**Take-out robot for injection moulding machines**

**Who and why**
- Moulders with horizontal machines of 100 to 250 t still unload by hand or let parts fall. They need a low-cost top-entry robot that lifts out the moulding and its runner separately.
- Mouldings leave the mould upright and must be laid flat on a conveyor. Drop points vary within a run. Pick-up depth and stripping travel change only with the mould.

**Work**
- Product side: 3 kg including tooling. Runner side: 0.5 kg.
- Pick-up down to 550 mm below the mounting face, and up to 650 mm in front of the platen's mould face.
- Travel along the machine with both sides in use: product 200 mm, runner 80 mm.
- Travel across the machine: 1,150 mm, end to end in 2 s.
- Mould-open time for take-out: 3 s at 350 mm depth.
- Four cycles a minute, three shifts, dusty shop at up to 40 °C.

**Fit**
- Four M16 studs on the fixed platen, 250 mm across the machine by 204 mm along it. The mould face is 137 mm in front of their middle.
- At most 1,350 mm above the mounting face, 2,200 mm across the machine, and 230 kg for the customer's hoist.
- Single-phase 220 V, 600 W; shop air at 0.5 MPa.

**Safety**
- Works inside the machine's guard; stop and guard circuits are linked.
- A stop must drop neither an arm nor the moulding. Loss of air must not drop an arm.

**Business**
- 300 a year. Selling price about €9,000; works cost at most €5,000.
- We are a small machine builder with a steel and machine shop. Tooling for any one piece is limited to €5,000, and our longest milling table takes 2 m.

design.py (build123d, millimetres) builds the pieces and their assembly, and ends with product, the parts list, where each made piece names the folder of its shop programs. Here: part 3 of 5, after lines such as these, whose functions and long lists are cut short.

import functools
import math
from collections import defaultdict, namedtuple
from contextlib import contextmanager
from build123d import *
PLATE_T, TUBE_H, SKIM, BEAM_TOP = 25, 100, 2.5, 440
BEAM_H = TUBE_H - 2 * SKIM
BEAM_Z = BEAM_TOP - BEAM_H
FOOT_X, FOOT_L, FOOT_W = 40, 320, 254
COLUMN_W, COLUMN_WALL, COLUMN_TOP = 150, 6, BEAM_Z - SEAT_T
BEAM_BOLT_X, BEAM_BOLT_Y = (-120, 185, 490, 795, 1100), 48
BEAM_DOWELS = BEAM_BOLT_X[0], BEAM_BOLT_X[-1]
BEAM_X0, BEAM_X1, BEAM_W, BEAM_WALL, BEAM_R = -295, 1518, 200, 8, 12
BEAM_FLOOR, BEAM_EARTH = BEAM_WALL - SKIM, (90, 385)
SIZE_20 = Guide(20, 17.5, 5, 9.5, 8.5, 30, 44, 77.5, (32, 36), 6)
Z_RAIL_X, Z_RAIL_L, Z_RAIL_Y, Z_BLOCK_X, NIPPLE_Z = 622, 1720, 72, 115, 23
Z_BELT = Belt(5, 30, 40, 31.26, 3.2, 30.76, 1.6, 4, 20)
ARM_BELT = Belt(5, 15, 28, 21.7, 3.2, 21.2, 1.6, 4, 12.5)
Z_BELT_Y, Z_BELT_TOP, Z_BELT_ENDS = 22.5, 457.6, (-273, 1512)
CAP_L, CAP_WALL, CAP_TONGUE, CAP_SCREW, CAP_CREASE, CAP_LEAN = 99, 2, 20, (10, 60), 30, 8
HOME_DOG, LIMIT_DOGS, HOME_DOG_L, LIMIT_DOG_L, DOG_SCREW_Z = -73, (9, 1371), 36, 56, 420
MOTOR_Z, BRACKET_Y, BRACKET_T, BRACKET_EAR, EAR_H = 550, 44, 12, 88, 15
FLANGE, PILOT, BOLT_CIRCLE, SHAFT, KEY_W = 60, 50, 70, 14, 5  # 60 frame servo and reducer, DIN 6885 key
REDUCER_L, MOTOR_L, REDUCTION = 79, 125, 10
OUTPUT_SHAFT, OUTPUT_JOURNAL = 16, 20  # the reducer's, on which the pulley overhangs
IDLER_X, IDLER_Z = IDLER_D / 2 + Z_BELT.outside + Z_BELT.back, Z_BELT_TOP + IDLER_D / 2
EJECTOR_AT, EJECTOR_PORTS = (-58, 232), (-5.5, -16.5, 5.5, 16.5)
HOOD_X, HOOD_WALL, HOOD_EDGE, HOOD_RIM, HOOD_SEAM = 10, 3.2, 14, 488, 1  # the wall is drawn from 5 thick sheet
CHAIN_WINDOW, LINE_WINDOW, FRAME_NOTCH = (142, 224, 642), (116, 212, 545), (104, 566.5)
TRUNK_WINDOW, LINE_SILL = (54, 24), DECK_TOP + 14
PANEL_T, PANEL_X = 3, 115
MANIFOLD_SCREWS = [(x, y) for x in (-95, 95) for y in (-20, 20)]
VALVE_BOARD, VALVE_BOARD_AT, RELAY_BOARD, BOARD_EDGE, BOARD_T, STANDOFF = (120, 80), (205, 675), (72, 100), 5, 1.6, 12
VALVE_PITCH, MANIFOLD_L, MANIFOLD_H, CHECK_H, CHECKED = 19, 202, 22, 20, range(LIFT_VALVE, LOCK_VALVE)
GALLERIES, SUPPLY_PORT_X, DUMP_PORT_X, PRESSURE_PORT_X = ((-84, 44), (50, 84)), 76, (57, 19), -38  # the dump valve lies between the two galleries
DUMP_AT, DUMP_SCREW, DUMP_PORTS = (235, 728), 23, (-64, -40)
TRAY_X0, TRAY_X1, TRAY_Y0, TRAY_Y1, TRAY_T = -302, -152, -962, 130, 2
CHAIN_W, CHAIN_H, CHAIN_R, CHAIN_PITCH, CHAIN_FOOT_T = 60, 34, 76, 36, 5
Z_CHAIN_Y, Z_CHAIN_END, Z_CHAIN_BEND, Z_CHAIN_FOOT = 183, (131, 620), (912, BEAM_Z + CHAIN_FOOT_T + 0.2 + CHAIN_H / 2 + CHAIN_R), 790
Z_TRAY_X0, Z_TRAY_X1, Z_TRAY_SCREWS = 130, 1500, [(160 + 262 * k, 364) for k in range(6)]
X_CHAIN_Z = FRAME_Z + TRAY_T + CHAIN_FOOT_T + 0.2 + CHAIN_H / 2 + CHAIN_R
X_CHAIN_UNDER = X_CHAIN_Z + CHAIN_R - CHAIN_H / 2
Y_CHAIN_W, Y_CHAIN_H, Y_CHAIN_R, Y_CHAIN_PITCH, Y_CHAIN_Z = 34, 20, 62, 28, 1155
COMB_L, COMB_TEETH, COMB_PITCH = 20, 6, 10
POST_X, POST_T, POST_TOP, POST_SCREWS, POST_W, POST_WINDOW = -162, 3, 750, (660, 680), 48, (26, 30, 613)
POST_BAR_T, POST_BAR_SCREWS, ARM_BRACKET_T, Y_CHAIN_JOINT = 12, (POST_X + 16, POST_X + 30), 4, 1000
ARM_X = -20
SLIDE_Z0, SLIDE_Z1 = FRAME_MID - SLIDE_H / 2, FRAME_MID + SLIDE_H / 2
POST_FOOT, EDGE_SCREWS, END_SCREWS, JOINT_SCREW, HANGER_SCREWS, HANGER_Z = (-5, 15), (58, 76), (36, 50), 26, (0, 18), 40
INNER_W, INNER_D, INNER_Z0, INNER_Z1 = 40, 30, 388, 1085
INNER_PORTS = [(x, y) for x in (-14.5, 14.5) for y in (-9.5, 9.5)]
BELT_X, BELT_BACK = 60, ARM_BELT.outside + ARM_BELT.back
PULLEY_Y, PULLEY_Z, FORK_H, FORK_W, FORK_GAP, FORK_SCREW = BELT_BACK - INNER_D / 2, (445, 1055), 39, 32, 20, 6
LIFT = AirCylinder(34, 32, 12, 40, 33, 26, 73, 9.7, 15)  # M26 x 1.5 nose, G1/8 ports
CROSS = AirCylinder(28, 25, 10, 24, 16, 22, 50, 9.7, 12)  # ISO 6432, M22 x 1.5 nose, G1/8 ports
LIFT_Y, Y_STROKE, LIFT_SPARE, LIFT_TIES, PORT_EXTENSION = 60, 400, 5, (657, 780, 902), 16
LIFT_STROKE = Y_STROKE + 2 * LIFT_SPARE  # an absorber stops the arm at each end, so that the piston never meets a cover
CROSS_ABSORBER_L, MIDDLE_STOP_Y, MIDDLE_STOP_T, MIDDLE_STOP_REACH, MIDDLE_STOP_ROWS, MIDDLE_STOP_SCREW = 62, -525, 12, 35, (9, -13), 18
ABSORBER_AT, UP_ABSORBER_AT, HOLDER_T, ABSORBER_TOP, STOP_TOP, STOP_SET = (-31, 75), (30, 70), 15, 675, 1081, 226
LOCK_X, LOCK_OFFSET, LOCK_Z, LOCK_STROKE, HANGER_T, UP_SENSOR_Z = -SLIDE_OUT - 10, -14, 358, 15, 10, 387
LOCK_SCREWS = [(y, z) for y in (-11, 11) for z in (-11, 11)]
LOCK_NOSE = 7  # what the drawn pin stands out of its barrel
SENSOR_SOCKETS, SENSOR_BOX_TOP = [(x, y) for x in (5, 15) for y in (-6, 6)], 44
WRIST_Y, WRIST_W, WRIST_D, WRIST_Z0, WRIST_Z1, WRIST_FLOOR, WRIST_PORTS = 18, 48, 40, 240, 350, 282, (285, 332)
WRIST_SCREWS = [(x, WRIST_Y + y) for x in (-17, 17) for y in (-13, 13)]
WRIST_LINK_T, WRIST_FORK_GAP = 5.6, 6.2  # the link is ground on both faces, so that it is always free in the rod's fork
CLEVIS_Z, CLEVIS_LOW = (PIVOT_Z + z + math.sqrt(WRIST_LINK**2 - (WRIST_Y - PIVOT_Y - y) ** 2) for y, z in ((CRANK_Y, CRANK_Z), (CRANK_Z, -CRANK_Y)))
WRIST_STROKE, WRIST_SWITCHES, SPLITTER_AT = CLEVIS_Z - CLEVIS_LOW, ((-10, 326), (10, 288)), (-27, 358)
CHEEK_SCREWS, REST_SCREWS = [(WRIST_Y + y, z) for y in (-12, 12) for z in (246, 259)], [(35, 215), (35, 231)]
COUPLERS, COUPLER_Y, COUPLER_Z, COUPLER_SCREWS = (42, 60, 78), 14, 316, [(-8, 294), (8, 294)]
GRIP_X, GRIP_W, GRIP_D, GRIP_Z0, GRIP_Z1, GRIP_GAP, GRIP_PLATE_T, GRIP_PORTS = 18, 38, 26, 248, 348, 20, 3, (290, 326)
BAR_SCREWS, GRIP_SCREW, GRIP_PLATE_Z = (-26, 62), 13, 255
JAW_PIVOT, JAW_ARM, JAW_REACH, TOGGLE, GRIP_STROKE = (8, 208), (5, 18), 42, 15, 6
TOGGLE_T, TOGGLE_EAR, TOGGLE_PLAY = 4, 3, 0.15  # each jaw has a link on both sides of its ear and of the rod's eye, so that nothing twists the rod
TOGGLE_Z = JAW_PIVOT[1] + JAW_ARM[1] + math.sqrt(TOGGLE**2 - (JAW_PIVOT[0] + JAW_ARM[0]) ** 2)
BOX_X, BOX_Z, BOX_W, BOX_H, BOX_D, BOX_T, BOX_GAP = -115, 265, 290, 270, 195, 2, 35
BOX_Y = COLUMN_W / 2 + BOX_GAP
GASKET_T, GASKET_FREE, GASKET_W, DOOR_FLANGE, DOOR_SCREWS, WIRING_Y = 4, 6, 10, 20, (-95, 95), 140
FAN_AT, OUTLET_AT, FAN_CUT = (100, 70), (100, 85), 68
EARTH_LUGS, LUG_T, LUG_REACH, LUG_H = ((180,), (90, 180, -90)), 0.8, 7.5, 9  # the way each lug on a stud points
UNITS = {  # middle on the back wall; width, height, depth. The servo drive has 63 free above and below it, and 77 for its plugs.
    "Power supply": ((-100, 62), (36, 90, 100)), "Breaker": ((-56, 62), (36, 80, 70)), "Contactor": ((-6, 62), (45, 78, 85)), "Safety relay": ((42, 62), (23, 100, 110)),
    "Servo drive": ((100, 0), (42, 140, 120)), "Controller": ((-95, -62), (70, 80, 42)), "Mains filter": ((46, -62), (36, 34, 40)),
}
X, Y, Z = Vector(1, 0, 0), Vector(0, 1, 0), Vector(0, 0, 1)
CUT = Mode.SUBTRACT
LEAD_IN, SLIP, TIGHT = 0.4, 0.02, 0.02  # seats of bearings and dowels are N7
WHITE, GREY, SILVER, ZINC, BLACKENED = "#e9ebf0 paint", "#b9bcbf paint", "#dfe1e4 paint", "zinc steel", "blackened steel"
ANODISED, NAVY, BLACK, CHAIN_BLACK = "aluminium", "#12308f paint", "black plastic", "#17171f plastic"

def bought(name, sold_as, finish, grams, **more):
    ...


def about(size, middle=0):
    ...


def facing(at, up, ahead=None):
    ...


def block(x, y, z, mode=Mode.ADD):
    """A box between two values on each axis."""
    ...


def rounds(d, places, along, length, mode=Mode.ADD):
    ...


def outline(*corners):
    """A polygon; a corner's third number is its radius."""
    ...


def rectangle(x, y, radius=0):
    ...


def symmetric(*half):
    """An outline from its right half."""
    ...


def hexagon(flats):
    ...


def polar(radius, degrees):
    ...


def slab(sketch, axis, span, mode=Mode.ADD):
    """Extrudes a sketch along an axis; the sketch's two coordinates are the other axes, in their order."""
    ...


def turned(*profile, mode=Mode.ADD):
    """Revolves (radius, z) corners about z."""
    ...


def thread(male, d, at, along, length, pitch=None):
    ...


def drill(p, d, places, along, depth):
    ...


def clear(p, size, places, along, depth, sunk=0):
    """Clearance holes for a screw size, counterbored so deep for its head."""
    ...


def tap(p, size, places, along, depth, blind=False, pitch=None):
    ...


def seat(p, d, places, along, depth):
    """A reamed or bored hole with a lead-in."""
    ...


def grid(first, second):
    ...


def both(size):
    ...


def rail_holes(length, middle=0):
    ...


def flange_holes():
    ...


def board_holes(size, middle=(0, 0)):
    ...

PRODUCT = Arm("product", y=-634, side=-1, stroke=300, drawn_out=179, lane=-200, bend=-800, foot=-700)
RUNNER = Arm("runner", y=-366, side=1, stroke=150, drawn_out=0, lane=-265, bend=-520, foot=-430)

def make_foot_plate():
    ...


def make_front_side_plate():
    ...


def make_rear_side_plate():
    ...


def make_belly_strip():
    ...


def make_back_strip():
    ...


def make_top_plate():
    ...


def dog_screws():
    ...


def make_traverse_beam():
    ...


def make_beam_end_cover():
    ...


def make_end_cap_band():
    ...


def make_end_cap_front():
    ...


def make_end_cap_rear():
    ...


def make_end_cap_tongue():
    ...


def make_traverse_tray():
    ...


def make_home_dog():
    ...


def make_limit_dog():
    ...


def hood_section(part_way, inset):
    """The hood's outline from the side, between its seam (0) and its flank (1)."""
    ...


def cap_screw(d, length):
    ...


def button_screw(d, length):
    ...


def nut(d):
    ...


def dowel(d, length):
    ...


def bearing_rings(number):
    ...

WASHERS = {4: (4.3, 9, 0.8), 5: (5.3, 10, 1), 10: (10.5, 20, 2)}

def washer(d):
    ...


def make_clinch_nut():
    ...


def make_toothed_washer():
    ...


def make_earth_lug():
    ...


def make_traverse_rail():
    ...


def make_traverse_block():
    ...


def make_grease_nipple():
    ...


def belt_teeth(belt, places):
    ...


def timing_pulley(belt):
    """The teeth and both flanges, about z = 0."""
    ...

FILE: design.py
@bought("Arm pulley", "toothed idler pulley HTD 5M, 28 teeth, for a belt 15 wide, flanged, bored for two 608 bearings", ANODISED, 55)
def make_arm_pulley():
    with BuildPart() as p:
        timing_pulley(ARM_BELT)
        drill(p, 19, [(0, 0, 9)], -Z, 18)
        seat(p, 22 - TIGHT / 2, [(0, 0, 9)], -Z, 16)
    return p.part


# One belt runs from the left clamp under the left idler, over the pulley, under the right idler and on to the right clamp.
# It is drawn as two parts, since its loop travels with the carriage while its run stands still
TRAVERSE_BELT = "open timing belt HTD 5M, 30 wide, 1980 long, polyurethane with steel cords"


@bought("Traverse belt", TRAVERSE_BELT, "#d9d8cf plastic", 240, material="TPU")
def make_traverse_belt():
    left, right = Z_BELT_ENDS
    with BuildPart() as p:  # the run on the beam, drawn through under the idlers
        with BuildSketch() as section:
            add(rectangle((left, right), (-Z_BELT.back, 0)))
            belt_teeth(Z_BELT, [(x + Z_BELT.pitch / 2, Z_BELT.centre - Z_BELT.outside - Z_BELT.back) for x in range(left, right, Z_BELT.pitch)])
        slab(section.sketch, "y", about(Z_BELT.width))
    return p.part


@bought("Traverse belt loop", TRAVERSE_BELT, "#d9d8cf plastic", 45, material="TPU")
def make_traverse_belt_loop():
    inner, drop = Z_BELT.outside + 0.02, IDLER_Z - MOTOR_Z
    with BuildPart() as p:  # the same belt where it rises from the idlers over the pulley
        with BuildSketch() as section:
            with BuildLine():
                r, middle = IDLER_X - inner - Z_BELT.back / 2 + 0.03, inner + Z_BELT.back / 2 - 0.03
                CenterArc((IDLER_X, drop), r, 250, -70)
                Line((middle, drop), (middle, 0))
                CenterArc((0, 0), middle, 0, 180)
                Line((-middle, 0), (-middle, drop))
                CenterArc((-IDLER_X, drop), r, 0, -70)
            trace(line_width=Z_BELT.back - 0.06)
            wrap = [polar(Z_BELT.centre, 360 * k / Z_BELT.teeth) for k in range(Z_BELT.teeth // 2 + 1)]
            belt_teeth(Z_BELT, wrap + grid(both(Z_BELT.centre), range(-Z_BELT.pitch, round(drop), -Z_BELT.pitch)))
        slab(section.sketch, "y", about(Z_BELT.width))
    return p.part


@bought("Arm belt", "timing belt HTD 1360-5M, 15 wide, polyurethane with steel cords", "#e4e3da plastic", 85, material="TPU")
def make_arm_belt():
    span = PULLEY_Z[1] - PULLEY_Z[0]
    with BuildPart() as p:
        with BuildSketch() as section:
            SlotCenterToCenter(span, 2 * BELT_BACK, rotation=90)
            SlotCenterToCenter(span, 2 * ARM_BELT.outside, rotation=90, mode=CUT)
            wrap = [polar(ARM_BELT.centre, 360 * (k + 0.5) / ARM_BELT.teeth) for k in range(ARM_BELT.teeth // 2)]
            belt_teeth(ARM_BELT, grid(both(ARM_BELT.centre), [(k + 0.5) * ARM_BELT.pitch - span / 2 for k in range(span // ARM_BELT.pitch)]) + [(y, up * (z + span / 2)) for y, z in wrap for up in (-1, 1)])
        slab(section.sketch, "x", about(ARM_BELT.width))
    return p.part


def chain(path, axis, pitch, height, width, wall=3):
    """A cable chain along a path: two rows of side links, and a bar across on each side of every link."""
    count = round(path.length / pitch)
    pivots = [path.position_at(k / count) for k in range(count + 1)]
    links = [Location((a + b) / 2, math.degrees(math.atan2((b - a).Y, (b - a).X))) for a, b in zip(pivots, pivots[1:])]
    with BuildSketch() as sides:
        with Locations(*links):
            Rectangle(path.length / count - 1.6, height)
        with Locations(*pivots[1:-1]):
            Circle(0.33 * height)
            Circle(0.06 * height, mode=CUT)
    with BuildSketch() as rungs:
        with Locations(*[place * Pos(0, side * (height - wall) / 2) for place in links for side in (-1, 1)]):
            Rectangle(0.72 * pitch, wall)
    slab(sides.sketch, axis, (width / 2 - wall, width / 2))
    slab(sides.sketch, axis, (-width / 2, wall - width / 2))
    slab(rungs.sketch, axis, both(width / 2 - wall))


def u_turn(start, middle, radius, end, way):
    """From start to the bend about middle, round it toward way, and back to end; the run back is level."""
    (x, z), bottom = middle, middle[1] - radius
    return [Edge.make_three_point_arc((x, z + radius), (x + way * radius, z), (x, bottom)), Edge.make_line((x, bottom), (end, bottom))] + start


def comb(axis, root, way, z):
    """A strain-relief comb that points along an axis; each line is tied to a tooth. The ties are left off."""
    teeth = [(COMB_L, about(4, COMB_PITCH * (k - (COMB_TEETH - 1) / 2))) for k in range(COMB_TEETH)]
    for length, across in [(4, about(CHAIN_W - 6)), *teeth]:
        along = root, root + way * length
        block(*((along, across) if axis == "x" else (across, along)), z)


FLAT_CHAIN, ARM_CHAIN = (f"cable chain {size}, with steel end brackets and strain relief at both ends" for size in ("28 x 54, R76", "15 x 29, R62"))


def z_chain_top():
    x, z = Z_CHAIN_END
    return [(x + 50, z), (300, 601), (454, 562), (711, 524), (Z_CHAIN_BEND[0], Z_CHAIN_BEND[1] + CHAIN_R)]


@bought("Traverse chain", FLAT_CHAIN, CHAIN_BLACK, 1100, material="PA6-GF30")
def make_traverse_chain():
    x, z = Z_CHAIN_END
    with BuildPart() as p:
        top = [Edge.make_line((x, z), (x + 50, z)), Edge.make_spline([Vector(*at) for at in z_chain_top()], [X, X])]
        chain(Wire(u_turn(top, Z_CHAIN_BEND, CHAIN_R, Z_CHAIN_FOOT - 20, 1)), "y", CHAIN_PITCH, CHAIN_H, CHAIN_W)
        block((x + 1, x + 34), about(CHAIN_W), about(5, z - CHAIN_H / 2 + 2.5))
        comb("x", x + 30, 1, (z - CHAIN_H / 2 + 5, z - CHAIN_H / 2 + 8))
        tap(p, 5, [(HOOD_X + PANEL_X + 24, y, z - CHAIN_H / 2) for y in both(15)], Z, 5)
    return p.part


def crosswise_chain(arm):
    end, z = arm.y + 18, X_CHAIN_Z + CHAIN_R
    with BuildPart() as p:
        chain(Wire(u_turn([Edge.make_line((end, z), (arm.bend, z))], (arm.bend, X_CHAIN_Z), CHAIN_R, arm.foot + 20, -1)), "x", CHAIN_PITCH, CHAIN_H, CHAIN_W)
        block(about(CHAIN_W), (end - 34, end - 1), (X_CHAIN_UNDER, X_CHAIN_UNDER + 5))
        comb("y", end - 5, 1, (X_CHAIN_UNDER + 3, X_CHAIN_UNDER + 6))
        tap(p, 5, [(x, arm.y, X_CHAIN_UNDER) for x in both(15)], Z, 5)
    return p.part


@bought("Product crosswise chain", FLAT_CHAIN, CHAIN_BLACK, 520, material="PA6-GF30")
def make_product_crosswise_chain():
    return crosswise_chain(PRODUCT)


@bought("Runner crosswise chain", FLAT_CHAIN, CHAIN_BLACK, 490, material="PA6-GF30")
def make_runner_crosswise_chain():
    return crosswise_chain(RUNNER)


@bought("Chain foot", "steel end bracket for cable chain 28 x 54, with strain-relief comb", BLACKENED, 130)
def make_chain_foot():
    with BuildPart() as p:
        block(about(36), about(CHAIN_W + 4.4), (0, 26))
        block(about(36), about(CHAIN_W + 0.4), (CHAIN_FOOT_T, 26), CUT)
        comb("x", -18, -1, (2, CHAIN_FOOT_T))
        tap(p, 5, [(0, y, 0) for y in both(15)], Z, CHAIN_FOOT_T)
    return p.part


@bought("Arm chain run", ARM_CHAIN, CHAIN_BLACK, 130, material="PA6-GF30")
def make_arm_chain_run():
    back, middle = POST_X + POST_T, ARM_X - 2 * Y_CHAIN_R
    with BuildPart() as p:  # the standing run; the loop nests in it as the arm goes down
        chain(Wire([Edge.make_line((middle, POST_SCREWS[0] - 24), (middle, Y_CHAIN_JOINT + 6))]), "y", Y_CHAIN_PITCH, Y_CHAIN_H + 6, Y_CHAIN_W + 6, 2.5)
        block((back, back + 4.5), about(Y_CHAIN_W + 6), about(40, sum(POST_SCREWS) / 2))
        tap(p, 4, [(back, 0, z) for z in POST_SCREWS], X, 4.5)
    return p.part


@bought("Arm chain loop", ARM_CHAIN, CHAIN_BLACK, 170, material="PA6-GF30")
def make_arm_chain_loop():
    left = ARM_X - 2 * Y_CHAIN_R
    with BuildPart() as p:
        path = [Edge.make_line((left, Y_CHAIN_JOINT), (left, Y_CHAIN_Z)), Edge.make_three_point_arc((left, Y_CHAIN_Z), (ARM_X - Y_CHAIN_R, Y_CHAIN_Z + Y_CHAIN_R), (ARM_X, Y_CHAIN_Z)),
                Edge.make_line((ARM_X, Y_CHAIN_Z), (ARM_X, INNER_Z1 + 10))]
        chain(Wire(path), "y", Y_CHAIN_PITCH - 2, Y_CHAIN_H, Y_CHAIN_W, 2.5)
    return p.part

@bought("Arm chain end", ARM_CHAIN, CHAIN_BLACK, 10, material="PA6-GF30")
def make_arm_chain_end():
    with BuildPart() as p:
        block(about(INNER_W), about(INNER_D), (0, 4))
        block(about(20), about(Y_CHAIN_W + 5), (0, 20))
        block(about(20), about(Y_CHAIN_W + 0.6), (4, 20), CUT)
        block(about(19), about(24), (0, 4), CUT)
        clear(p, 5, [(x, y, 4) for x, y in INNER_PORTS], -Z, 4)
    return p.part


@bought("Seam strip", "self-adhesive TPE trim strip 14 x 1.5", WHITE, 20, material="TPE")
def make_seam_strip():
    with BuildPart() as p:
        slab(hood_section(0, -1.5), "x", about(14))
        slab(hood_section(0, 0), "x", about(14), CUT)
        slab(outline((-130, 440), (340, 440), (340, 610), (100, 610), (100, HOOD_RIM), (-130, HOOD_RIM)), "x", about(14), CUT)
    return p.part


# ---------------------------------------------------------------- bought drive
MOTOR, REDUCER = "AC servo motor 400 W, 220 V, 1.27 N m, 3000 rpm, 60 frame, with incremental encoder", "planetary reducer 60 frame, 10:1, sealed, with taper roller output bearings for 2500 N"


def square(size, radius, span):
    slab(rectangle(about(size), about(size), radius), "z", span)


@bought("Reducer housing", REDUCER, ANODISED, 780)
def make_reducer_housing():
    way = OUTPUT_JOURNAL / 2 + 0.1
    with BuildPart() as p:
        square(FLANGE, 5, (0, 12))
        rounds(PILOT, [(0, 0, 0)], -Z, 3)
        rounds(FLANGE - 2, [(0, 0, 0)], Z, REDUCER_L)
        square(FLANGE, 5, (REDUCER_L - 26, REDUCER_L))
        turned((0, -3), (way, -3), (way, 18), (22.2, 18), (22.2, 44.1), (15.2, 44.1), (15.2, REDUCER_L - 4.9), (12, REDUCER_L - 4.9), (12, REDUCER_L - 3.5), (PILOT / 2, REDUCER_L - 3.5), (PILOT / 2, REDUCER_L), (0, REDUCER_L), mode=CUT)
        tap(p, 5, [(x, y, 0) for x, y in flange_holes()], Z, 12)
        tap(p, 5, [(x, y, REDUCER_L) for x, y in flange_holes()], -Z, 12)
    return p.part


@bought("Reducer output", REDUCER, "steel", 220)
def make_reducer_output():
    r, journal = OUTPUT_SHAFT / 2, OUTPUT_JOURNAL / 2
    with BuildPart() as p:
        turned((0, -35), (r - 0.5, -35), (r, -34.5), (r, -6), (journal, -6), (journal, 18.1), (22, 18.1), (22, 44), (6.2, 44), (6.2, 28), (0, 28))
        block((4, r + 2), about(KEY_W), (-33, -8))  # its key
    return p.part


@bought("Reducer input", REDUCER, "steel", 100)
def make_reducer_input():
    with BuildPart() as p:  # sun pinion and keyed hub
        turned((0, 28.5), (6, 28.5), (6, 46), (15, 46), (15, REDUCER_L - 5), (SHAFT / 2, REDUCER_L - 5), (SHAFT / 2, REDUCER_L - 31), (0, REDUCER_L - 31))
        block((0, SHAFT / 2 + 2.3), about(KEY_W), (REDUCER_L - 31, REDUCER_L), CUT)
    return p.part


@bought("Servo stator", MOTOR, "#26282b paint", 950)
def make_servo_stator():
    with BuildPart() as p:
        square(FLANGE, 5, (0, 7))
        rounds(PILOT, [(0, 0, 0)], -Z, 3)
        slab(symmetric((11, -30), (30, -11), (30, 11), (11, 30)), "z", (7, MOTOR_L - 25))
        rounds(54, [(0, 0, MOTOR_L - 25)], Z, 25)  # encoder
        for z in (78, 104):  # power and encoder sockets
            block(about(16), (20, 40), (z, z + 16))
        turned((0, -3), (7.6, -3), (7.6, 14), (15.3, 14), (15.3, 86), (5.1, 86), (5.1, 114), (0, 114), mode=CUT)
        clear(p, 5, [(x, y, 0) for x, y in flange_holes()], Z, 7)
    return p.part


@bought("Servo rotor", MOTOR, "steel", 350)
def make_servo_rotor():
    with BuildPart() as p:
        turned((0, -30), (SHAFT / 2, -30), (SHAFT / 2, -3), (7.5, -3), (7.5, 14.1), (15, 14.1), (15, 85.9), (5, 85.9), (5, 113), (0, 113))
        block(about(KEY_W), (4, SHAFT / 2 + 2), (-28, -8))  # its key
    return p.part


# ---------------------------------------------------------------- bought pneumatics and sensors
def barrel_length(cylinder, stroke):
    return stroke + 2 * cylinder.cover + cylinder.piston


def round_barrel(c, stroke):
    """The shoulder lies at z = 0 and the rod leaves toward -z; both ports face +x."""
    length, r, gland = barrel_length(c, stroke), c.outside / 2, c.rod / 2 + 0.05
    with BuildPart() as p:
        turned((gland, -22), (c.nose / 2, -22), (c.nose / 2, 0), (r, 0), (r, c.cover), (r - 0.3, c.cover + 1), (r - 0.3, length - c.cover - 1), (r, length - c.cover),
               (r, length - 1), (r - 1, length), (0, length), (0, length - c.cover), (c.bore / 2, length - c.cover), (c.bore / 2, c.cover), (gland, c.cover))
        thread(True, c.nose, (0, 0, 0), -Z, 22, 1.5)
        for z in (c.port_at, length - c.port_at):
            block((r - 2, r), both(r), about(18, z), CUT)
            tap(p, c.port, [(r - 2, 0, z)], -X, 6)
        for z, end in ((c.port_at, c.cover), (length - c.port_at, length - c.cover)):  # air passages
            block((r - 9, r - 6), both(1.5), (z, end), CUT)
    return p.part


def round_rod(c, stroke):
    top, neck = c.cover + stroke + c.piston, 26 - c.reach if c.rod > 10 else 22 - c.reach
    with BuildPart() as p:
        shoulder = [(5, neck), (c.rod / 2, neck)] if c.rod > 10 else []
        turned((0, -c.reach), (4.4, -c.reach), (5, 0.6 - c.reach), *shoulder, (c.rod / 2, top - c.piston), (c.bore / 2 - 0.05, top - c.piston), (c.bore / 2 - 0.05, top), (0, top))
        thread(True, 10, (0, 0, -c.reach), Z, neck + c.reach, 1.25)
    return p.part


LIFT_CYLINDER = f"round air cylinder, bore 32, stroke {LIFT_STROKE}"
PRODUCT_CYLINDER, RUNNER_CYLINDER = (f"round air cylinder ISO 6432, bore 25, stroke {arm.stroke}" for arm in (PRODUCT, RUNNER))
WRIST_CYLINDER, GRIP_CYLINDER = "square air cylinder, bore 32, stroke 40, with adjustable fork and two plug-in reed switches", "flat air cylinder, bore 20, stroke 10, with eye rod and plug-in reed switch"
LOCK_CYLINDER = "locking air cylinder, bore 20, stroke 15, extended by its spring, with pull knob"


@bought("Lift barrel", LIFT_CYLINDER, SILVER, 620)
def make_lift_barrel():
    return round_barrel(LIFT, LIFT_STROKE)


@bought("Lift rod", LIFT_CYLINDER, "chrome", 520)
def make_lift_rod():
    return round_rod(LIFT, LIFT_STROKE)


@bought("Product cross barrel", PRODUCT_CYLINDER, SILVER, 330)
def make_product_cross_barrel():
    return round_barrel(CROSS, PRODUCT.stroke)


@bought("Product cross rod", PRODUCT_CYLINDER, "chrome", 250)
def make_product_cross_rod():
    return round_rod(CROSS, PRODUCT.stroke)


@bought("Runner cross barrel", RUNNER_CYLINDER, SILVER, 230)
def make_runner_cross_barrel():
    return round_barrel(CROSS, RUNNER.stroke)


@bought("Runner cross rod", RUNNER_CYLINDER, "chrome", 160)
def make_runner_cross_rod():
    return round_rod(CROSS, RUNNER.stroke)


@bought("Wrist barrel", WRIST_CYLINDER, "#aeb6ba paint", 430)
def make_wrist_barrel():
    w = WRIST_W / 2
    with BuildPart() as p:
        slab(rectangle(about(WRIST_W), about(WRIST_D, WRIST_Y), 3), "z", (WRIST_Z0, WRIST_Z1))
        for x in both(10):  # slots for the switches
            block(about(4.2, x), about(8, WRIST_Y + WRIST_D / 2), (WRIST_Z0, WRIST_Z1), CUT)
        drill(p, 32, [(0, WRIST_Y, WRIST_FLOOR)], Z, 52)
        drill(p, 12.1, [(0, WRIST_Y, WRIST_Z0)], Z, WRIST_FLOOR - WRIST_Z0)
        tap(p, 5, [(x, y, WRIST_Z1) for x, y in WRIST_SCREWS], -Z, 14)
        tap(p, 5, [(w, WRIST_Y, z) for z in WRIST_PORTS], -X, 8.5)
        tap(p, 4, [(-w, COUPLER_Y + y, z) for y, z in COUPLER_SCREWS], X, 6.5)
        for side in (-1, 1):
            tap(p, 4, [(side * w, y, z) for y, z in CHEEK_SCREWS], X * -side, 10)
    return p.part


@bought("Wrist rod", WRIST_CYLINDER, "chrome", 130)
def make_wrist_rod():
    top = WRIST_FLOOR + WRIST_STROKE + 12 - CLEVIS_Z  # the fork is set on the rod so that the piston bottoms at 90 degrees
    with BuildPart() as p:  # it ends in a fork; the pin's axis is the origin
        turned((0, 12), (6, 12), (6, top - 12), (15.95, top - 12), (15.95, top), (0, top))
        slab(outline((-6, -6, 5.5), (6, -6, 5.5), (6, 12), (-6, 12)), "x", both(8))
        block(about(WRIST_FORK_GAP), both(6), (-6, 7.5), CUT)
        drill(p, 6 - TIGHT / 2, [(8, 0, 0)], -X, 16)
    return p.part


@bought("Wrist switch", WRIST_CYLINDER, BLACK, 5)
def make_wrist_switch():
    with BuildPart() as p:
        block(about(4.2), (-4, 1), about(22))
    return p.part


@bought("Switch splitter", "two-way M8 sensor splitter with fixing hole", "#b9c93a plastic", 6)
def make_switch_splitter():
    with BuildPart() as p:
        slab(rectangle(about(12), (-8, 12), 2), "y", (0, 10))
        clear(p, 4, [(0, 10, 0)], -Y, 10)
    return p.part


@bought("Sensor box", "M8 sensor junction box, three sockets and a screw-locked socket for its trunk cable", BLACK, 45)
def make_sensor_box():
    with BuildPart() as p:  # the arm's switches plug into it, so that an arm is wired and tried on the bench
        block((0, 3), about(32), (-8, 10))
        block((0, 20), about(24), (10, SENSOR_BOX_TOP - 6))
        rounds(8, [(x, y, SENSOR_BOX_TOP) for x, y in SENSOR_SOCKETS], -Z, 6)
        clear(p, 5, [(3, y, 0) for y in about(HANGER_SCREWS[1] - HANGER_SCREWS[0])], -X, 3)
    return p.part


@bought("Gripper barrel", GRIP_CYLINDER, "#c9cdd0 paint", 170)
def make_gripper_barrel():
    with BuildPart() as p:
        slab(rectangle(about(GRIP_W), about(GRIP_D), 2), "z", (GRIP_PLATE_Z + 7, GRIP_Z1))
        block(about(GRIP_W), about(GRIP_GAP), (GRIP_Z0, GRIP_PLATE_Z + 7))
        block(about(4.2, -12), about(8, -GRIP_D / 2), (GRIP_PLATE_Z + 7, GRIP_Z1), CUT)  # slot for the switch
        drill(p, 20, [(0, 0, 289)], Z, 41)
        drill(p, 8.1, [(0, 0, GRIP_Z0)], Z, 41)
        tap(p, 5, [(x, 0, GRIP_Z1) for x in both(GRIP_SCREW)], -Z, 12)
        tap(p, 5, [(GRIP_W / 2, 0, z) for z in GRIP_PORTS], -X, 9.5)
        tap(p, 4, [(x, GRIP_GAP / 2, GRIP_PLATE_Z) for x in both(GRIP_SCREW)], -Y, GRIP_GAP)
    return p.part


@bought("Gripper rod", GRIP_CYLINDER, "chrome", 70)
def make_gripper_rod():
    top = 330 - GRIP_STROKE - TOGGLE_Z
    with BuildPart() as p:  # the eye's axis is the origin
        turned((0, 6), (4, 6), (4, top - 31), (9.95, top - 31), (9.95, top), (0, top))
        slab(outline((-4.5, -4.5, 4), (4.5, -4.5, 4), (4.5, 6), (-4.5, 6)), "y", about(TOGGLE_EAR))
        drill(p, 4, [(0, TOGGLE_EAR / 2, 0)], -Y, TOGGLE_EAR)  # its m6 pin is kept in by the jaw plates
    return p.part


@bought("Gripper switch", GRIP_CYLINDER, "#d9d83a plastic", 5)
def make_gripper_switch():
    with BuildPart() as p:
        slab(rectangle(about(12), about(10), 1.5), "y", (-6, 0))
        block(about(4.2), (0, 4), about(22))
    return p.part


@bought("Lock barrel", LOCK_CYLINDER, "#9a9ea3 paint", 130)
def make_lock_barrel():
    with BuildPart() as p:
        square(32, 3, (0, 10))
        slab(symmetric((8, -15), (15, -8), (15, 8), (8, 15)), "z", (10, 50))
        square(32, 3, (50, 60))
        turned((0, 0), (6.05, 0), (6.05, 12), (10, 12), (10, 50), (4.05, 50), (4.05, 60), (0, 60), mode=CUT)
        tap(p, 4, [(x, y, 0) for x, y in LOCK_SCREWS], Z, 10)
        tap(p, 5, [(16, 0, 6)], -X, 8)
    return p.part


@bought("Lock pin", LOCK_CYLINDER, "chrome", 110)
def make_lock_pin():
    with BuildPart() as p:
        turned((0, -LOCK_NOSE), (5, -LOCK_NOSE), (6, 1 - LOCK_NOSE), (6, 12 + LOCK_STROKE), (9.95, 12 + LOCK_STROKE), (9.95, 50), (4, 50), (4, 77), (14, 80, 2), (14, 88, 4), (0, 90))
    return p.part


def throttle(port, body, rise, socket, needle=True):
    """A meter-out elbow: its thread points to -z and its tube socket to +x."""
    knob = [(0.2, 0.5), (0.2, 0.8), (0.35, 0.8), (0.35, 1.15), (0, 1.15)] if needle else [(0, 0.5)]
    with BuildPart() as p:
        rounds(port, [(0, 0, 0)], -Z, 4)
        thread(True, port, (0, 0, 0), -Z, 4)
        slab(hexagon(math.floor(body)), "z", (0, rise - body / 2))
        turned((0, 0), (0.45 * body, 0), (0.45 * body, rise - body / 2), (body / 2, rise - body / 2), (body / 2, rise + body / 2), *[(r * body, rise + z * body) for r, z in knob])
        rounds(0.92 * body, [(0, 0, rise)], X, 1.6 * body)
        drill(p, socket, [(1.6 * body, 0, rise)], -X, body)
        drill(p, 2, [(0, 0, rise)], X, body)
        drill(p, 2.4, [(0, 0, -4)], Z, rise + 6)
    return p.part


THROTTLES = {"large": (9.7, 14, 11, 8), "small": (9.7, 12, 9, 6), "mini": (5, 8.5, 8, 4)}


@bought("Port extension", "hexagon extension G1/8, male and female, 16 long", "chrome", 14)
def make_port_extension():
    with BuildPart() as p:
        slab(hexagon(14), "z", (0, PORT_EXTENSION))
        rounds(LIFT.port, [(0, 0, 0)], -Z, 5)
        thread(True, LIFT.port, (0, 0, 0), -Z, 5)
        tap(p, LIFT.port, [(0, 0, PORT_EXTENSION)], -Z, 8)
        drill(p, 5, [(0, 0, -5)], Z, PORT_EXTENSION)
    return p.part


@bought("Large throttle", "meter-out speed controller G1/8, tube 8", BLACK, 22)
def make_large_throttle():
    return throttle(*THROTTLES["large"])


@bought("Small throttle", "meter-out speed controller G1/8, tube 6", BLACK, 14)
def make_small_throttle():
    return throttle(*THROTTLES["small"])


@bought("Mini throttle", "meter-out speed controller M5, tube 4", BLACK, 6)
def make_mini_throttle():
    return throttle(*THROTTLES["mini"])


@bought("Elbow fitting", "push-in elbow M5, tube 4", BLACK, 4)
def make_elbow_fitting():
    return throttle(*THROTTLES["mini"], needle=False)


def cable_tie(barrel, tube):
    r = barrel / 2 - 0.3
    with BuildPart() as p:
        for grow, mode in ((1, Mode.ADD), (0, CUT)):
            with BuildSketch() as loop:
                Circle(r + grow)
                with Locations((r + tube / 2 + 0.5, 0)):
                    Circle(tube / 2 + 0.3 + grow)
                lean = math.degrees(math.acos((r - tube / 2 - 0.3) / (r + tube / 2 + 0.5)))
                (x0, y0), (x1, y1) = polar(r + grow, lean), polar(tube / 2 + 0.3 + grow, lean)
                add(outline((x0, -y0), (x1 + r + tube / 2 + 0.5, -y1), (x1 + r + tube / 2 + 0.5, y1), (x0, y0)))
            slab(loop.sketch, "z", about(3.6), mode)
        block(about(4, r + tube + 3.2), about(5), about(4.6))
    return p.part


@bought("Lift tie", "cable tie 3.6 x 200", BLACK, 1, material="PA6")
def make_lift_tie():
    return cable_tie(LIFT.outside, 8)


@bought("Cross tie", "cable tie 3.6 x 150", BLACK, 1, material="PA6")
def make_cross_tie():
    return cable_tie(CROSS.outside, 6)


def absorber(d, pitch, body, plunger):
    """Its button lies at z = 0."""
    with BuildPart() as p:
        turned((0, 0), (d / 2 - 1.5, 0, 1), (d / 2 - 1.5, -plunger), (d / 2, -plunger), (d / 2, 1 - plunger - body), (d / 2 - 1, -plunger - body), (0, -plunger - body))
        thread(True, d, (0, 0, -plunger), -Z, body, pitch)
    return p.part


@bought("Lift absorber", "hydraulic shock absorber M14 x 1.5, stroke 12, 20 J, with its own end stop", "chrome", 80)
def make_lift_absorber():
    return absorber(14, 1.5, ABSORBER_TOP - SLIDE_Z1 - 13, 12)


@bought("Cross absorber", "hydraulic shock absorber M12 x 1, stroke 10", BLACKENED, 45)
def make_cross_absorber():
    return absorber(12, 1, CROSS_ABSORBER_L - 8, 8)


@bought("Arm-up sensor", "inductive proximity switch 24 V, NPN, M12 nose, 18 square, range 4 on all metals", "#c8500f plastic", 30)
def make_arm_up_sensor():
    with BuildPart() as p:
        square(18, 2, (0, 28))
        rounds(7, [(0, 0, 28)], Z, 6)
        rounds(12, [(0, 0, 0)], -Z, 11)
        thread(True, 12, (0, 0, 0), -Z, 11, 1)
    return p.part


@bought("Traverse sensor", "inductive proximity switch 24 V, NPN, M12 x 1, range 4", "chrome", 30)
def make_traverse_sensor():
    with BuildPart() as p:
        turned((0, 0), (6, 0), (6, 52), (3, 55), (0, 55))
        thread(True, 12, (0, 0, 0), Z, 52, 1)
    return p.part


def bulkhead(way):
    with BuildPart() as p:
        slab(hexagon(14), "z", (0, 6))
        turned((0, 16), (5.5, 16), (5.5, 0), (5, 0), (5, -20), (3, -20), (3, -8), (0, -8))
        if way:
            drill(p, way, [(0, 0, 16)], -Z, 24)
        thread(True, 10, (0, 0, 0), -Z, 12, 1)
    return p.part


@bought("Tool coupler", "bulkhead quick coupler M10 x 1, tube 4", "chrome", 25)
def make_tool_coupler():
    return bulkhead(4)


@bought("Vacuum coupler", "bulkhead quick coupler M10 x 1, tube 6", "chrome", 25)
def make_vacuum_coupler():
    return bulkhead(6)


@bought("Tool socket", "keyed bulkhead socket M10 x 1, 3 poles, 30 V", "chrome", 20)
def make_tool_socket():
    return bulkhead(0)


@bought("Tool plug", "latching plug for the tool's line, with boot", BLACK, 6)
def make_tool_plug():
    with BuildPart() as p:
        turned((0, 10), (3, 10), (3, 0), (3.5, 0), (3.5, -22), (5, -26), (5, -44, 1.5), (0, -44))
    return p.part


REGULATOR, VALVES = "air regulator G1/4 for panel mounting, 0.05 to 0.7 MPa", "valve terminal: nine 5/2 solenoid valves, 24 V 2.5 W, and four double pilot-check plates with hand release, on a two-zone manifold with silencers"


@bought("Regulator", REGULATOR, ANODISED, 160)
def make_regulator():
    with BuildPart() as p:
        square(40, 4, (-52, 0))
        rounds(30, [(0, 0, 0)], Z, 9)
        rounds(10, [(0, 0, 9)], Z, 4)
        thread(True, 30, (0, 0, 0), Z, 9, 1.5)
    return p.part


@bought("Regulator knob", REGULATOR, "#ee7a12 plastic", 15)
def make_regulator_knob():
    with BuildPart() as p:
        turned((5, 9), (16, 9), (16, 19, 2.5), (0, 19), (0, 13), (5, 13))
    return p.part


@bought("Pressure gauge", "panel pressure gauge 30, 0 to 1 MPa", "#f2f2f2 plastic", 40)
def make_pressure_gauge():
    with BuildPart() as p:
        turned((0, -34), (5, -34), (5, -22), (13, -22), (13, 0), (15.5, 0), (15.5, 6, 1), (13, 6), (13, 4), (3, 4), (3, 5.5), (0, 5.5))
        thread(True, 26, (0, 0, 0), -Z, 22, 1.5)
    return p.part


SWITCH = "digital vacuum switch 24 V with panel clip"


@bought("Vacuum switch", SWITCH, "#e8e8e6 plastic", 40)
def make_vacuum_switch():
    with BuildPart() as p:
        square(34, 5, (0, 5))
        square(28, 1, (-28, 0))
        for side in (-1, 1):  # the clip's barbs
            slab(outline((side * 14, -PANEL_T), (side * 14.7, -PANEL_T), (side * 14, -9)), "y", about(8))
        block(both(13), (-6, 13), (4, 5), CUT)
        rounds(4, [(x, -11, 5) for x in (-8, 0, 8)], Z, 1)
    return p.part


@bought("Vacuum display", SWITCH, "#141616 plastic", 2)
def make_vacuum_display():
    with BuildPart() as p:
        block(both(13), (-6, 13), (4, 5.2))
    return p.part


@bought("Manifold", VALVES, ANODISED, 520)
def make_manifold():
    z = MANIFOLD_H / 2
    with BuildPart() as p:
        block(about(MANIFOLD_L), both(28), (0, MANIFOLD_H))
        for start, end in GALLERIES:
            drill(p, 9, [(start, 10, z)], X, end - start)
        drill(p, 10, [(x, 28, z) for x in (SUPPLY_PORT_X, *DUMP_PORT_X)], -Y, 16)
        tap(p, 9.7, [(PRESSURE_PORT_X, 28, z)], -Y, 16)
        clear(p, 4, [(x, y, MANIFOLD_H) for x, y in MANIFOLD_SCREWS], -Z, MANIFOLD_H)
    return p.part


@bought("Check plate", VALVES, ANODISED, 60)
def make_check_plate():
    with BuildPart() as p:  # it shuts the air in both ends of its cylinder as soon as the supply falls
        block(about(18), both(28), (-CHECK_H, 0))
        rounds(5, [(x, -28, -CHECK_H / 2) for x in both(4.5)], -Y, 3)  # hand releases
    return p.part


@bought("Pressure switch", "pressure switch G1/8, 24 V, set to 0.4 MPa", "brass", 45)
def make_pressure_switch():
    with BuildPart() as p:
        slab(hexagon(14), "z", (0, 8))
        turned((0, -7), (4.85, -7), (4.85, 8), (9, 8), (9, 36, 2), (0, 36))
        thread(True, 9.7, (0, 0, 0), -Z, 7)
    return p.part


@bought("Dump valve", "3/2 dump and soft-start valve G1/4, 24 V 2.5 W, venting without current, with silencer", "#3a3d42 plastic", 260)
def make_dump_valve():
    with BuildPart() as p:
        block((-3, 0), both(DUMP_SCREW + 7), about(24))
        block((-40, 0), about(34), (-78, -12))
        block((-32, 0), about(22), (-12, 17))  # coil
        rounds(16, [(-40, 0, z) for z in DUMP_PORTS], -X, 10)
        rounds(14, [(-20, 0, -78)], -Z, 20)  # silencer
        clear(p, 4, [(0, y, 0) for y in both(DUMP_SCREW)], -X, 3)
    return p.part


@bought("Solenoid valve", VALVES, "#3a3d42 plastic", 110)
def make_solenoid_valve():
    with BuildPart() as p:
        block(about(18), both(28), (0, 27))
        slab(rectangle(about(17), (2, 25), 2), "y", (28, 66))
        rounds(11, [(0, y, 27) for y in both(8)], Z, 12)
    return p.part


@bought("Ejector", "vacuum ejector, nozzle 1.3, 40 l/min, with filter, silencer, gauge port, check valve and air-opened vent valve", "#3a3d42 plastic", 90)
def make_ejector():
    with BuildPart() as p:
        block(about(20), about(72), (0, 4))
        block(about(20), about(46), (4, 32))
        rounds(10, [(0, y, 32) for y in EJECTOR_PORTS], Z, 12)
        clear(p, 4, [(0, y, 4) for y in about(60)], -Z, 4)
    return p.part


@bought("Air filter", "air filter G1/4 with water bowl, bracket and quick coupling", "#55585a paint", 220)
def make_air_filter():
    with BuildPart() as p:
        block((0, 3), about(64), about(24))
        block((3, 45), about(38), about(40))
        rounds(34, [(25, 0, -20)], -Z, 70)
        rounds(14, [(25, 0, 20)], Z, 12)
        rounds(12, [(25, 19, 12)], Y, 28)  # the coupling for the shop's air
        clear(p, 4, [(0, y, 0) for y in both(26)], X, 3)
    return p.part


# ---------------------------------------------------------------- bought electrics
def wall_unit(name):
    """A unit on a flange with two screws; the wall lies at y = 0."""
    _, (width, height, depth) = UNITS[name]
    with BuildPart() as p:
        block(about(width), (0, 3), about(height + 20))
        slab(rectangle(about(width), about(height), 2), "y", (3, depth))
        for up in (-1, 1):  # terminal ledges
            block(about(width - 6), (depth - 14, depth), (up * (height / 2 - 12), up * height / 2), CUT)
        clear(p, 4, [(0, 3, z) for z in about(height + 10)], -Y, 3)
    return p.part


@bought("Power supply", "power supply 220 V to 24 V, 2.5 A, current limited", "#aeb2b5 paint", 330)
def make_power_supply():
    return wall_unit("Power supply")


@bought("Breaker", "circuit breaker, two poles, 230 V 6 A, curve C", "#e8e8e6 plastic", 220)
def make_breaker():
    return wall_unit("Breaker")


@bought("Contactor", "contactor 230 V 9 A, coil 24 V", "#55585a plastic", 330)
def make_contactor():
    return wall_unit("Contactor")


@bought("Safety relay", "safety relay 24 V, two channels, with reset input, two instant and two 0.5 s delayed contacts of 3 A", "#e3c21c plastic", 200)
def make_safety_relay():
    return wall_unit("Safety relay")


@bought("Servo drive", "AC servo drive 220 V 400 W, 2.8 A, 8.4 A peak, with stop input, dynamic brake and built-in braking resistor of 100 ohm", "#26282b plastic", 800)
def make_servo_drive():
    return wall_unit("Servo drive")


@bought("Controller", "single-axis motion controller 24 V with 16 NPN inputs and 16 push-pull outputs", "#3d5a80 plastic", 260)
def make_controller():
    return wall_unit("Controller")


@bought("Mains filter", "mains filter 250 V 6 A", "steel", 110)
def make_mains_filter():
    return wall_unit("Mains filter")


def panel_fitting(d, head, high, behind, way):
    with BuildPart() as p:
        turned((way / 2, -behind), (d / 2, -behind), (d / 2, 0), (head / 2, 0), (head / 2, 5), (head / 2 - 2, 6), (head / 2 - 2, high, 2), (way / 2, high))
        thread(True, d, (0, 0, 0), -Z, 9, 1.5)
    return p.part


def grommet(width, height):
    """For a window in sheet that lies from x = 0 to 3."""
    with BuildPart() as p:
        for grow, span, mode in ((3, (-1.5, 0), Mode.ADD), (0, (0, 3), Mode.ADD), (3, (3, 4.5), Mode.ADD), (-1.5, both(6), CUT)):
            slab(rectangle(about(width + 2 * grow), about(height + 2 * grow), 5 + grow), "x", span, mode)
    return p.part


@bought("Window grommet", "rubber grommet for a window 96 x 36 in 3 thick sheet", "black rubber", 8, material="rubber")
def make_window_grommet():
    return grommet(LINE_WINDOW[1] - LINE_WINDOW[0], LINE_WINDOW[2] - LINE_SILL)


@bought("Trunk grommet", "rubber grommet for a window 54 x 24 in 3 thick sheet", "black rubber", 5, material="rubber")
def make_trunk_grommet():
    return grommet(*TRUNK_WINDOW)


@bought("Post grommet", "rubber grommet for a window 26 x 30 in 3 thick sheet", "black rubber", 3, material="rubber")
def make_post_grommet():
    return grommet(*POST_WINDOW[:2])


@bought("Line bushing", "nylon snap bushing for an 18 hole in a 3 thick wall", BLACK, 1, material="PA6")
def make_line_bushing():
    with BuildPart() as p:
        turned((8, 1.5), (10.5, 1.5), (10.5, 0), (9, 0), (9, -3), (9.35, -3), (8.7, -4.5), (8, -4.5))
    return p.part


@bought("Cable gland", "cable gland M16 x 1.5, IP68, for one cable of 5 to 9", BLACK, 8)
def make_cable_gland():
    return panel_fitting(16, 20, 20, 9, 8)


def filter_frame(depth):
    """A louvred cover over a filter mat, which clips into a square window; the wall's outside lies at z = 0."""
    with BuildPart() as p:
        square(FAN_CUT + 12, 4, (0, 8))
        square(FAN_CUT, 1, (-depth, 0))
        for k in range(-3, 4):
            block(about(FAN_CUT - 4), about(5, 9 * k), (4, 8), CUT)
        for side in (-1, 1):  # the clips' barbs
            slab(outline((side * FAN_CUT / 2, -BOX_T), (side * (FAN_CUT / 2 + 0.7), -BOX_T), (side * FAN_CUT / 2, -8)), "y", about(12))
    return p.part


@bought("Filter fan", "clip-in filter fan 24 V 2 W, 20 m3/h, IP54, for a window 68 square", "#b9bcbf plastic", 130)
def make_filter_fan():
    return filter_frame(27)


@bought("Exit filter", "clip-in exit filter, IP54, for a window 68 square", "#b9bcbf plastic", 45)
def make_exit_filter():
    return filter_frame(12)


@bought("Door gasket", "self-adhesive EPDM foam strip 10 x 6", "black rubber", 15, material="foam")
def make_door_gasket():
    across = GASKET_T - GASKET_FREE, GASKET_T
    with BuildPart() as p:  # the box's edge presses a third of the way into it
        slab(rectangle(about(BOX_W), about(BOX_H)), "y", across)
        fillet(p.faces().sort_by(Axis.Y)[-1].edges(), BOX_T)
        slab(rectangle(about(BOX_W - 2 * GASKET_W), about(BOX_H - 2 * GASKET_W)), "y", across, CUT)
    return p.part


@bought("Panel socket", "keyed round socket M25, 24 poles, 250 V 5 A", "chrome", 45)
def make_panel_socket():
    with BuildPart() as p:
        add(panel_fitting(25, 31, 12, 12, 18))
        rounds(18, [(0, 0, 0)], -Z, 12)  # the insert with the contacts
        block(about(2), (7, 10), (0, 12))  # its key
    return p.part


@bought("Stop button", "emergency stop button 22, four break contacts, 24 V 3 A", "#c81e1e plastic", 60)
def make_stop_button():
    with BuildPart() as p:
        turned((0, -40), (10.5, -40), (10.5, -12), (11, -12), (11, 0), (15, 0), (15, 6), (9, 6), (9, 14), (20, 14), (20, 24, 6), (0, 26))
        thread(True, 22, (0, 0, 0), -Z, 12, 1.5)
    return p.part


# ---------------------------------------------------------------- putting it together
# Screws get medium thread locker, unless a nut locks them or they serve a setting. The robot works inside the moulding machine's guard fence.
places, bodies, joins, order = defaultdict(list), defaultdict(list, frame=[]), [], [[]]
joints, couples, loops, drives = [], [], [], []
EASED_IN = {"in_place": "threaded"}  # grommets are squeezed in, belts laid round their pulleys and chains laid link by link


def fit(make, body, locations, way=None, travel=60, along_with=False, **how):
    """Places copies of a piece on a body, as the next step of the order (or along with the last one), and gives their names."""
    names = []
    for location in locations if isinstance(locations, list) else [locations]:
        places[make.piece].append(location)
        names.append(f"{make.piece}-{len(places[make.piece])}")
    bodies[body] += names
    if along_with:
        order[-1][-1]["put"] += names
    else:
        order[-1].append({"put": list(names), **({} if way is None else {"from": list(way), "travel": travel}), **how})
    return names if isinstance(locations, list) else names[0]


@contextmanager
def group(name, way, travel):
    """What is built on the bench first, and then brought in from that way."""
    order.append([])
    yield
    steps = order.pop()
    order[-1] += [{"group": name, "steps": steps}, {"put": ["@" + name], "from": list(way), "travel": travel}]


def screw_in(make, body, points, up):
    """Screws, nuts and fittings that go in straight from up."""
    length = -make().bounding_box().min.Z
    return fit(make, body, [facing(at, up) for at in points], up, round(max(length, 10) + 8))


def with_washers(d, length, body, points, up):
    """A washer at each point, and a button screw through it; without a length, a nut on it."""
    screw_in(washer(d), body, points, up)
    screw_in(button_screw(d, length) if length else nut(d), body, [Vector(at) + up * WASHERS[d][2] for at in points], up)


def join(first, others, how):
    joins.extend([first, other, how] for other in ([others] if isinstance(others, str) else others))


def joint(name, kind, on, at, axis, **more):
    """The joint has the name of the body that it moves."""
    joints.append({"name": name, "type": kind, "on": on, "moves": name, "at": list(at), "axis": list(axis), **more})


def drive(name, by, rated, peak, speed, **more):
    drives.append({"joint": name, "by": by, "rated": rated, "peak": peak, "speed": speed, **more})


def thrust(bore, rod=0, mpa=0.49):
    return round(math.pi / 4 * (bore**2 - rod**2) * mpa)


def press_bearing(number, at, outward, wheel, wheel_body, axle_body):
    inner, outer = bearing_rings(number)
    fit(inner, axle_body, facing(at, outward), outward, 20)
    join(fit(outer, wheel_body, facing(at, outward), along_with=True), wheel, "press")


def clip_ends(clip, body, middle, grip, way):
    for side in (-1, 1):
        fit(clip, body, facing(middle + X * side * grip / 2, X * side, -way), way, 20)


def fix_rail(make, guide, length, body, at, up, along, screw):
    name = fit(make, body, facing(at, up, along), up, 30)
    screw_in(screw, body, [Vector(at) + along * s + up * (guide.rail_h - guide.sink_depth) for s in rail_holes(length)], up)
    return name


def build_frame():
    foot = fit(make_foot_plate, "frame", Pos(FOOT_X, 0, 0))
    sides = [fit(make_rear_side_plate, "frame", Pos(0, COLUMN_W / 2 - COLUMN_WALL, 0), Z)]
    strips = [fit(make, "frame", Pos(), -Y, 150) for make in (make_belly_strip, make_back_strip)]
    sides.append(fit(make_front_side_plate, "frame", Pos(0, -COLUMN_W / 2, 0), -Y))
    top = fit(make_top_plate, "frame", Pos(0, 0, COLUMN_TOP), Z)
    join(foot, sides + strips, "weld")  # MIG fillets and dressed corner seams
    for side in sides:
        join(side, strips + [top], "weld")
    join(top, fit(dowel(10, 24), "frame", [Pos(x, 0, BEAM_Z - 16) for x in BEAM_DOWELS], Z, 30), "press")
    with group("traverse beam", Z, 60):
        join(fit(make_traverse_beam, "frame", Pos(0, 0, BEAM_Z)), fit(make_beam_end_cover, "frame", Pos(BEAM_X0, 0, BEAM_Z + BEAM_H / 2), -X), "weld")
    fit(cap_screw(10, 25), "frame", [Pos(x, y, BEAM_Z + BEAM_FLOOR) for x, y in grid(BEAM_BOLT_X, both(BEAM_BOLT_Y))], Z, 130)
    for y in both(Z_RAIL_Y):
        fix_rail(make_traverse_rail, SIZE_20, Z_RAIL_L, "frame", (Z_RAIL_X, y, BEAM_TOP), Z, X, cap_screw(5, 16))
    for x, turn in ((Z_BLOCK_X, 0), (-Z_BLOCK_X, 180)):
        fit(make_traverse_block, "traverse", [Pos(x, y, BEAM_TOP) * Rot(0, 0, turn) for y in both(Z_RAIL_Y)], -X, 460)
    for side in (-1, 1):
        screw_in(make_grease_nipple, "traverse", [(side * (Z_BLOCK_X + SIZE_20.block_l / 2), y, BEAM_TOP + NIPPLE_Z) for y in both(Z_RAIL_Y)], X * side)
    fit(make_home_dog, "frame", Pos(HOME_DOG, BEAM_W / 2, DOG_SCREW_Z), Y)
    fit(make_limit_dog, "frame", [Pos(x, BEAM_W / 2, DOG_SCREW_Z) for x in LIMIT_DOGS], Y)
    screw_in(button_screw(5, 10), "frame", [(x, BEAM_W / 2 + 3, z) for x, z in dog_screws()], Y)
    with group("traverse tray", Y, 60):
        fit(make_traverse_tray, "frame", Pos(0, BEAM_W / 2, BEAM_Z))
        fit(make_chain_foot, "frame", Pos(Z_CHAIN_FOOT, Z_CHAIN_Y, BEAM_Z), Z)
        with_washers(5, 8, "frame", [(Z_CHAIN_FOOT, Z_CHAIN_Y + y, BEAM_Z - TRAY_T) for y in both(15)], -Z)
    screw_in(button_screw(5, 10), "frame", [(x, BEAM_W / 2 + TRAY_T, z) for x, z in Z_TRAY_SCREWS], Y)
    with group("end cap", X, 60):
        band = fit(make_end_cap_band, "frame", Pos(BEAM_X1, 0, BEAM_Z + BEAM_H / 2))
        cheeks = [fit(make, "frame", Pos(BEAM_X1, 0, BEAM_Z + BEAM_H / 2), way) for make, way in ((make_end_cap_front, -Y), (make_end_cap_rear, Y))]
        join(band, cheeks, "weld")
        join(fit(make_end_cap_tongue, "frame", Pos(BEAM_X1, 0, BEAM_Z + BEAM_FLOOR) * Rot(0, 0, -90), -X), cheeks, "weld")
    screw_in(button_screw(4, 10), "frame", [(BEAM_X1 - CAP_SCREW[0], y, BEAM_Z) for y in both(CAP_SCREW[1])], -Z)


def clinch(make, body, sheet, points, up):
    """Nuts are pressed in from the side on which they stand; studs and standoffs through the sheet, from behind."""
    join(sheet, fit(make, body, [facing(at, up) for at in points], up if make is make_clinch_nut else -up, 16), "press")


def mount_board(make, size, body, wall):
    """wall: the far face of the sheet that carries its standoffs."""
    seat_ = wall.offset(STANDOFF)
    fit(make, body, seat_.location, wall.z_dir, 30)
    screw_in(button_screw(3, 6), body, board_corners(size, seat_.offset(BOARD_T)), wall.z_dir)


def board_corners(size, plane):
    return [plane.from_local_coords((x, y, 0)) for x, y in board_holes(size)]


def in_box(x, y, z):
    return Vector(BOX_X + x, BOX_Y + y, BOX_Z + z)


def lug_way(turn):
    x, z = polar(1, turn)
    return Vector(x, 0, z)

def earth_point(at, up, turns, fastener):
    """A toothed washer on the bare metal, the lugs, and a nut or screw."""
    fit(make_toothed_washer, "frame", facing(at, up), up, 16)
    for k, turn in enumerate(turns, 1):
        fit(make_earth_lug, "frame", facing(at + up * k * LUG_T, up, lug_way(turn)), up, 16)
    screw_in(fastener, "frame", [at + up * (len(turns) + 1) * LUG_T], up)
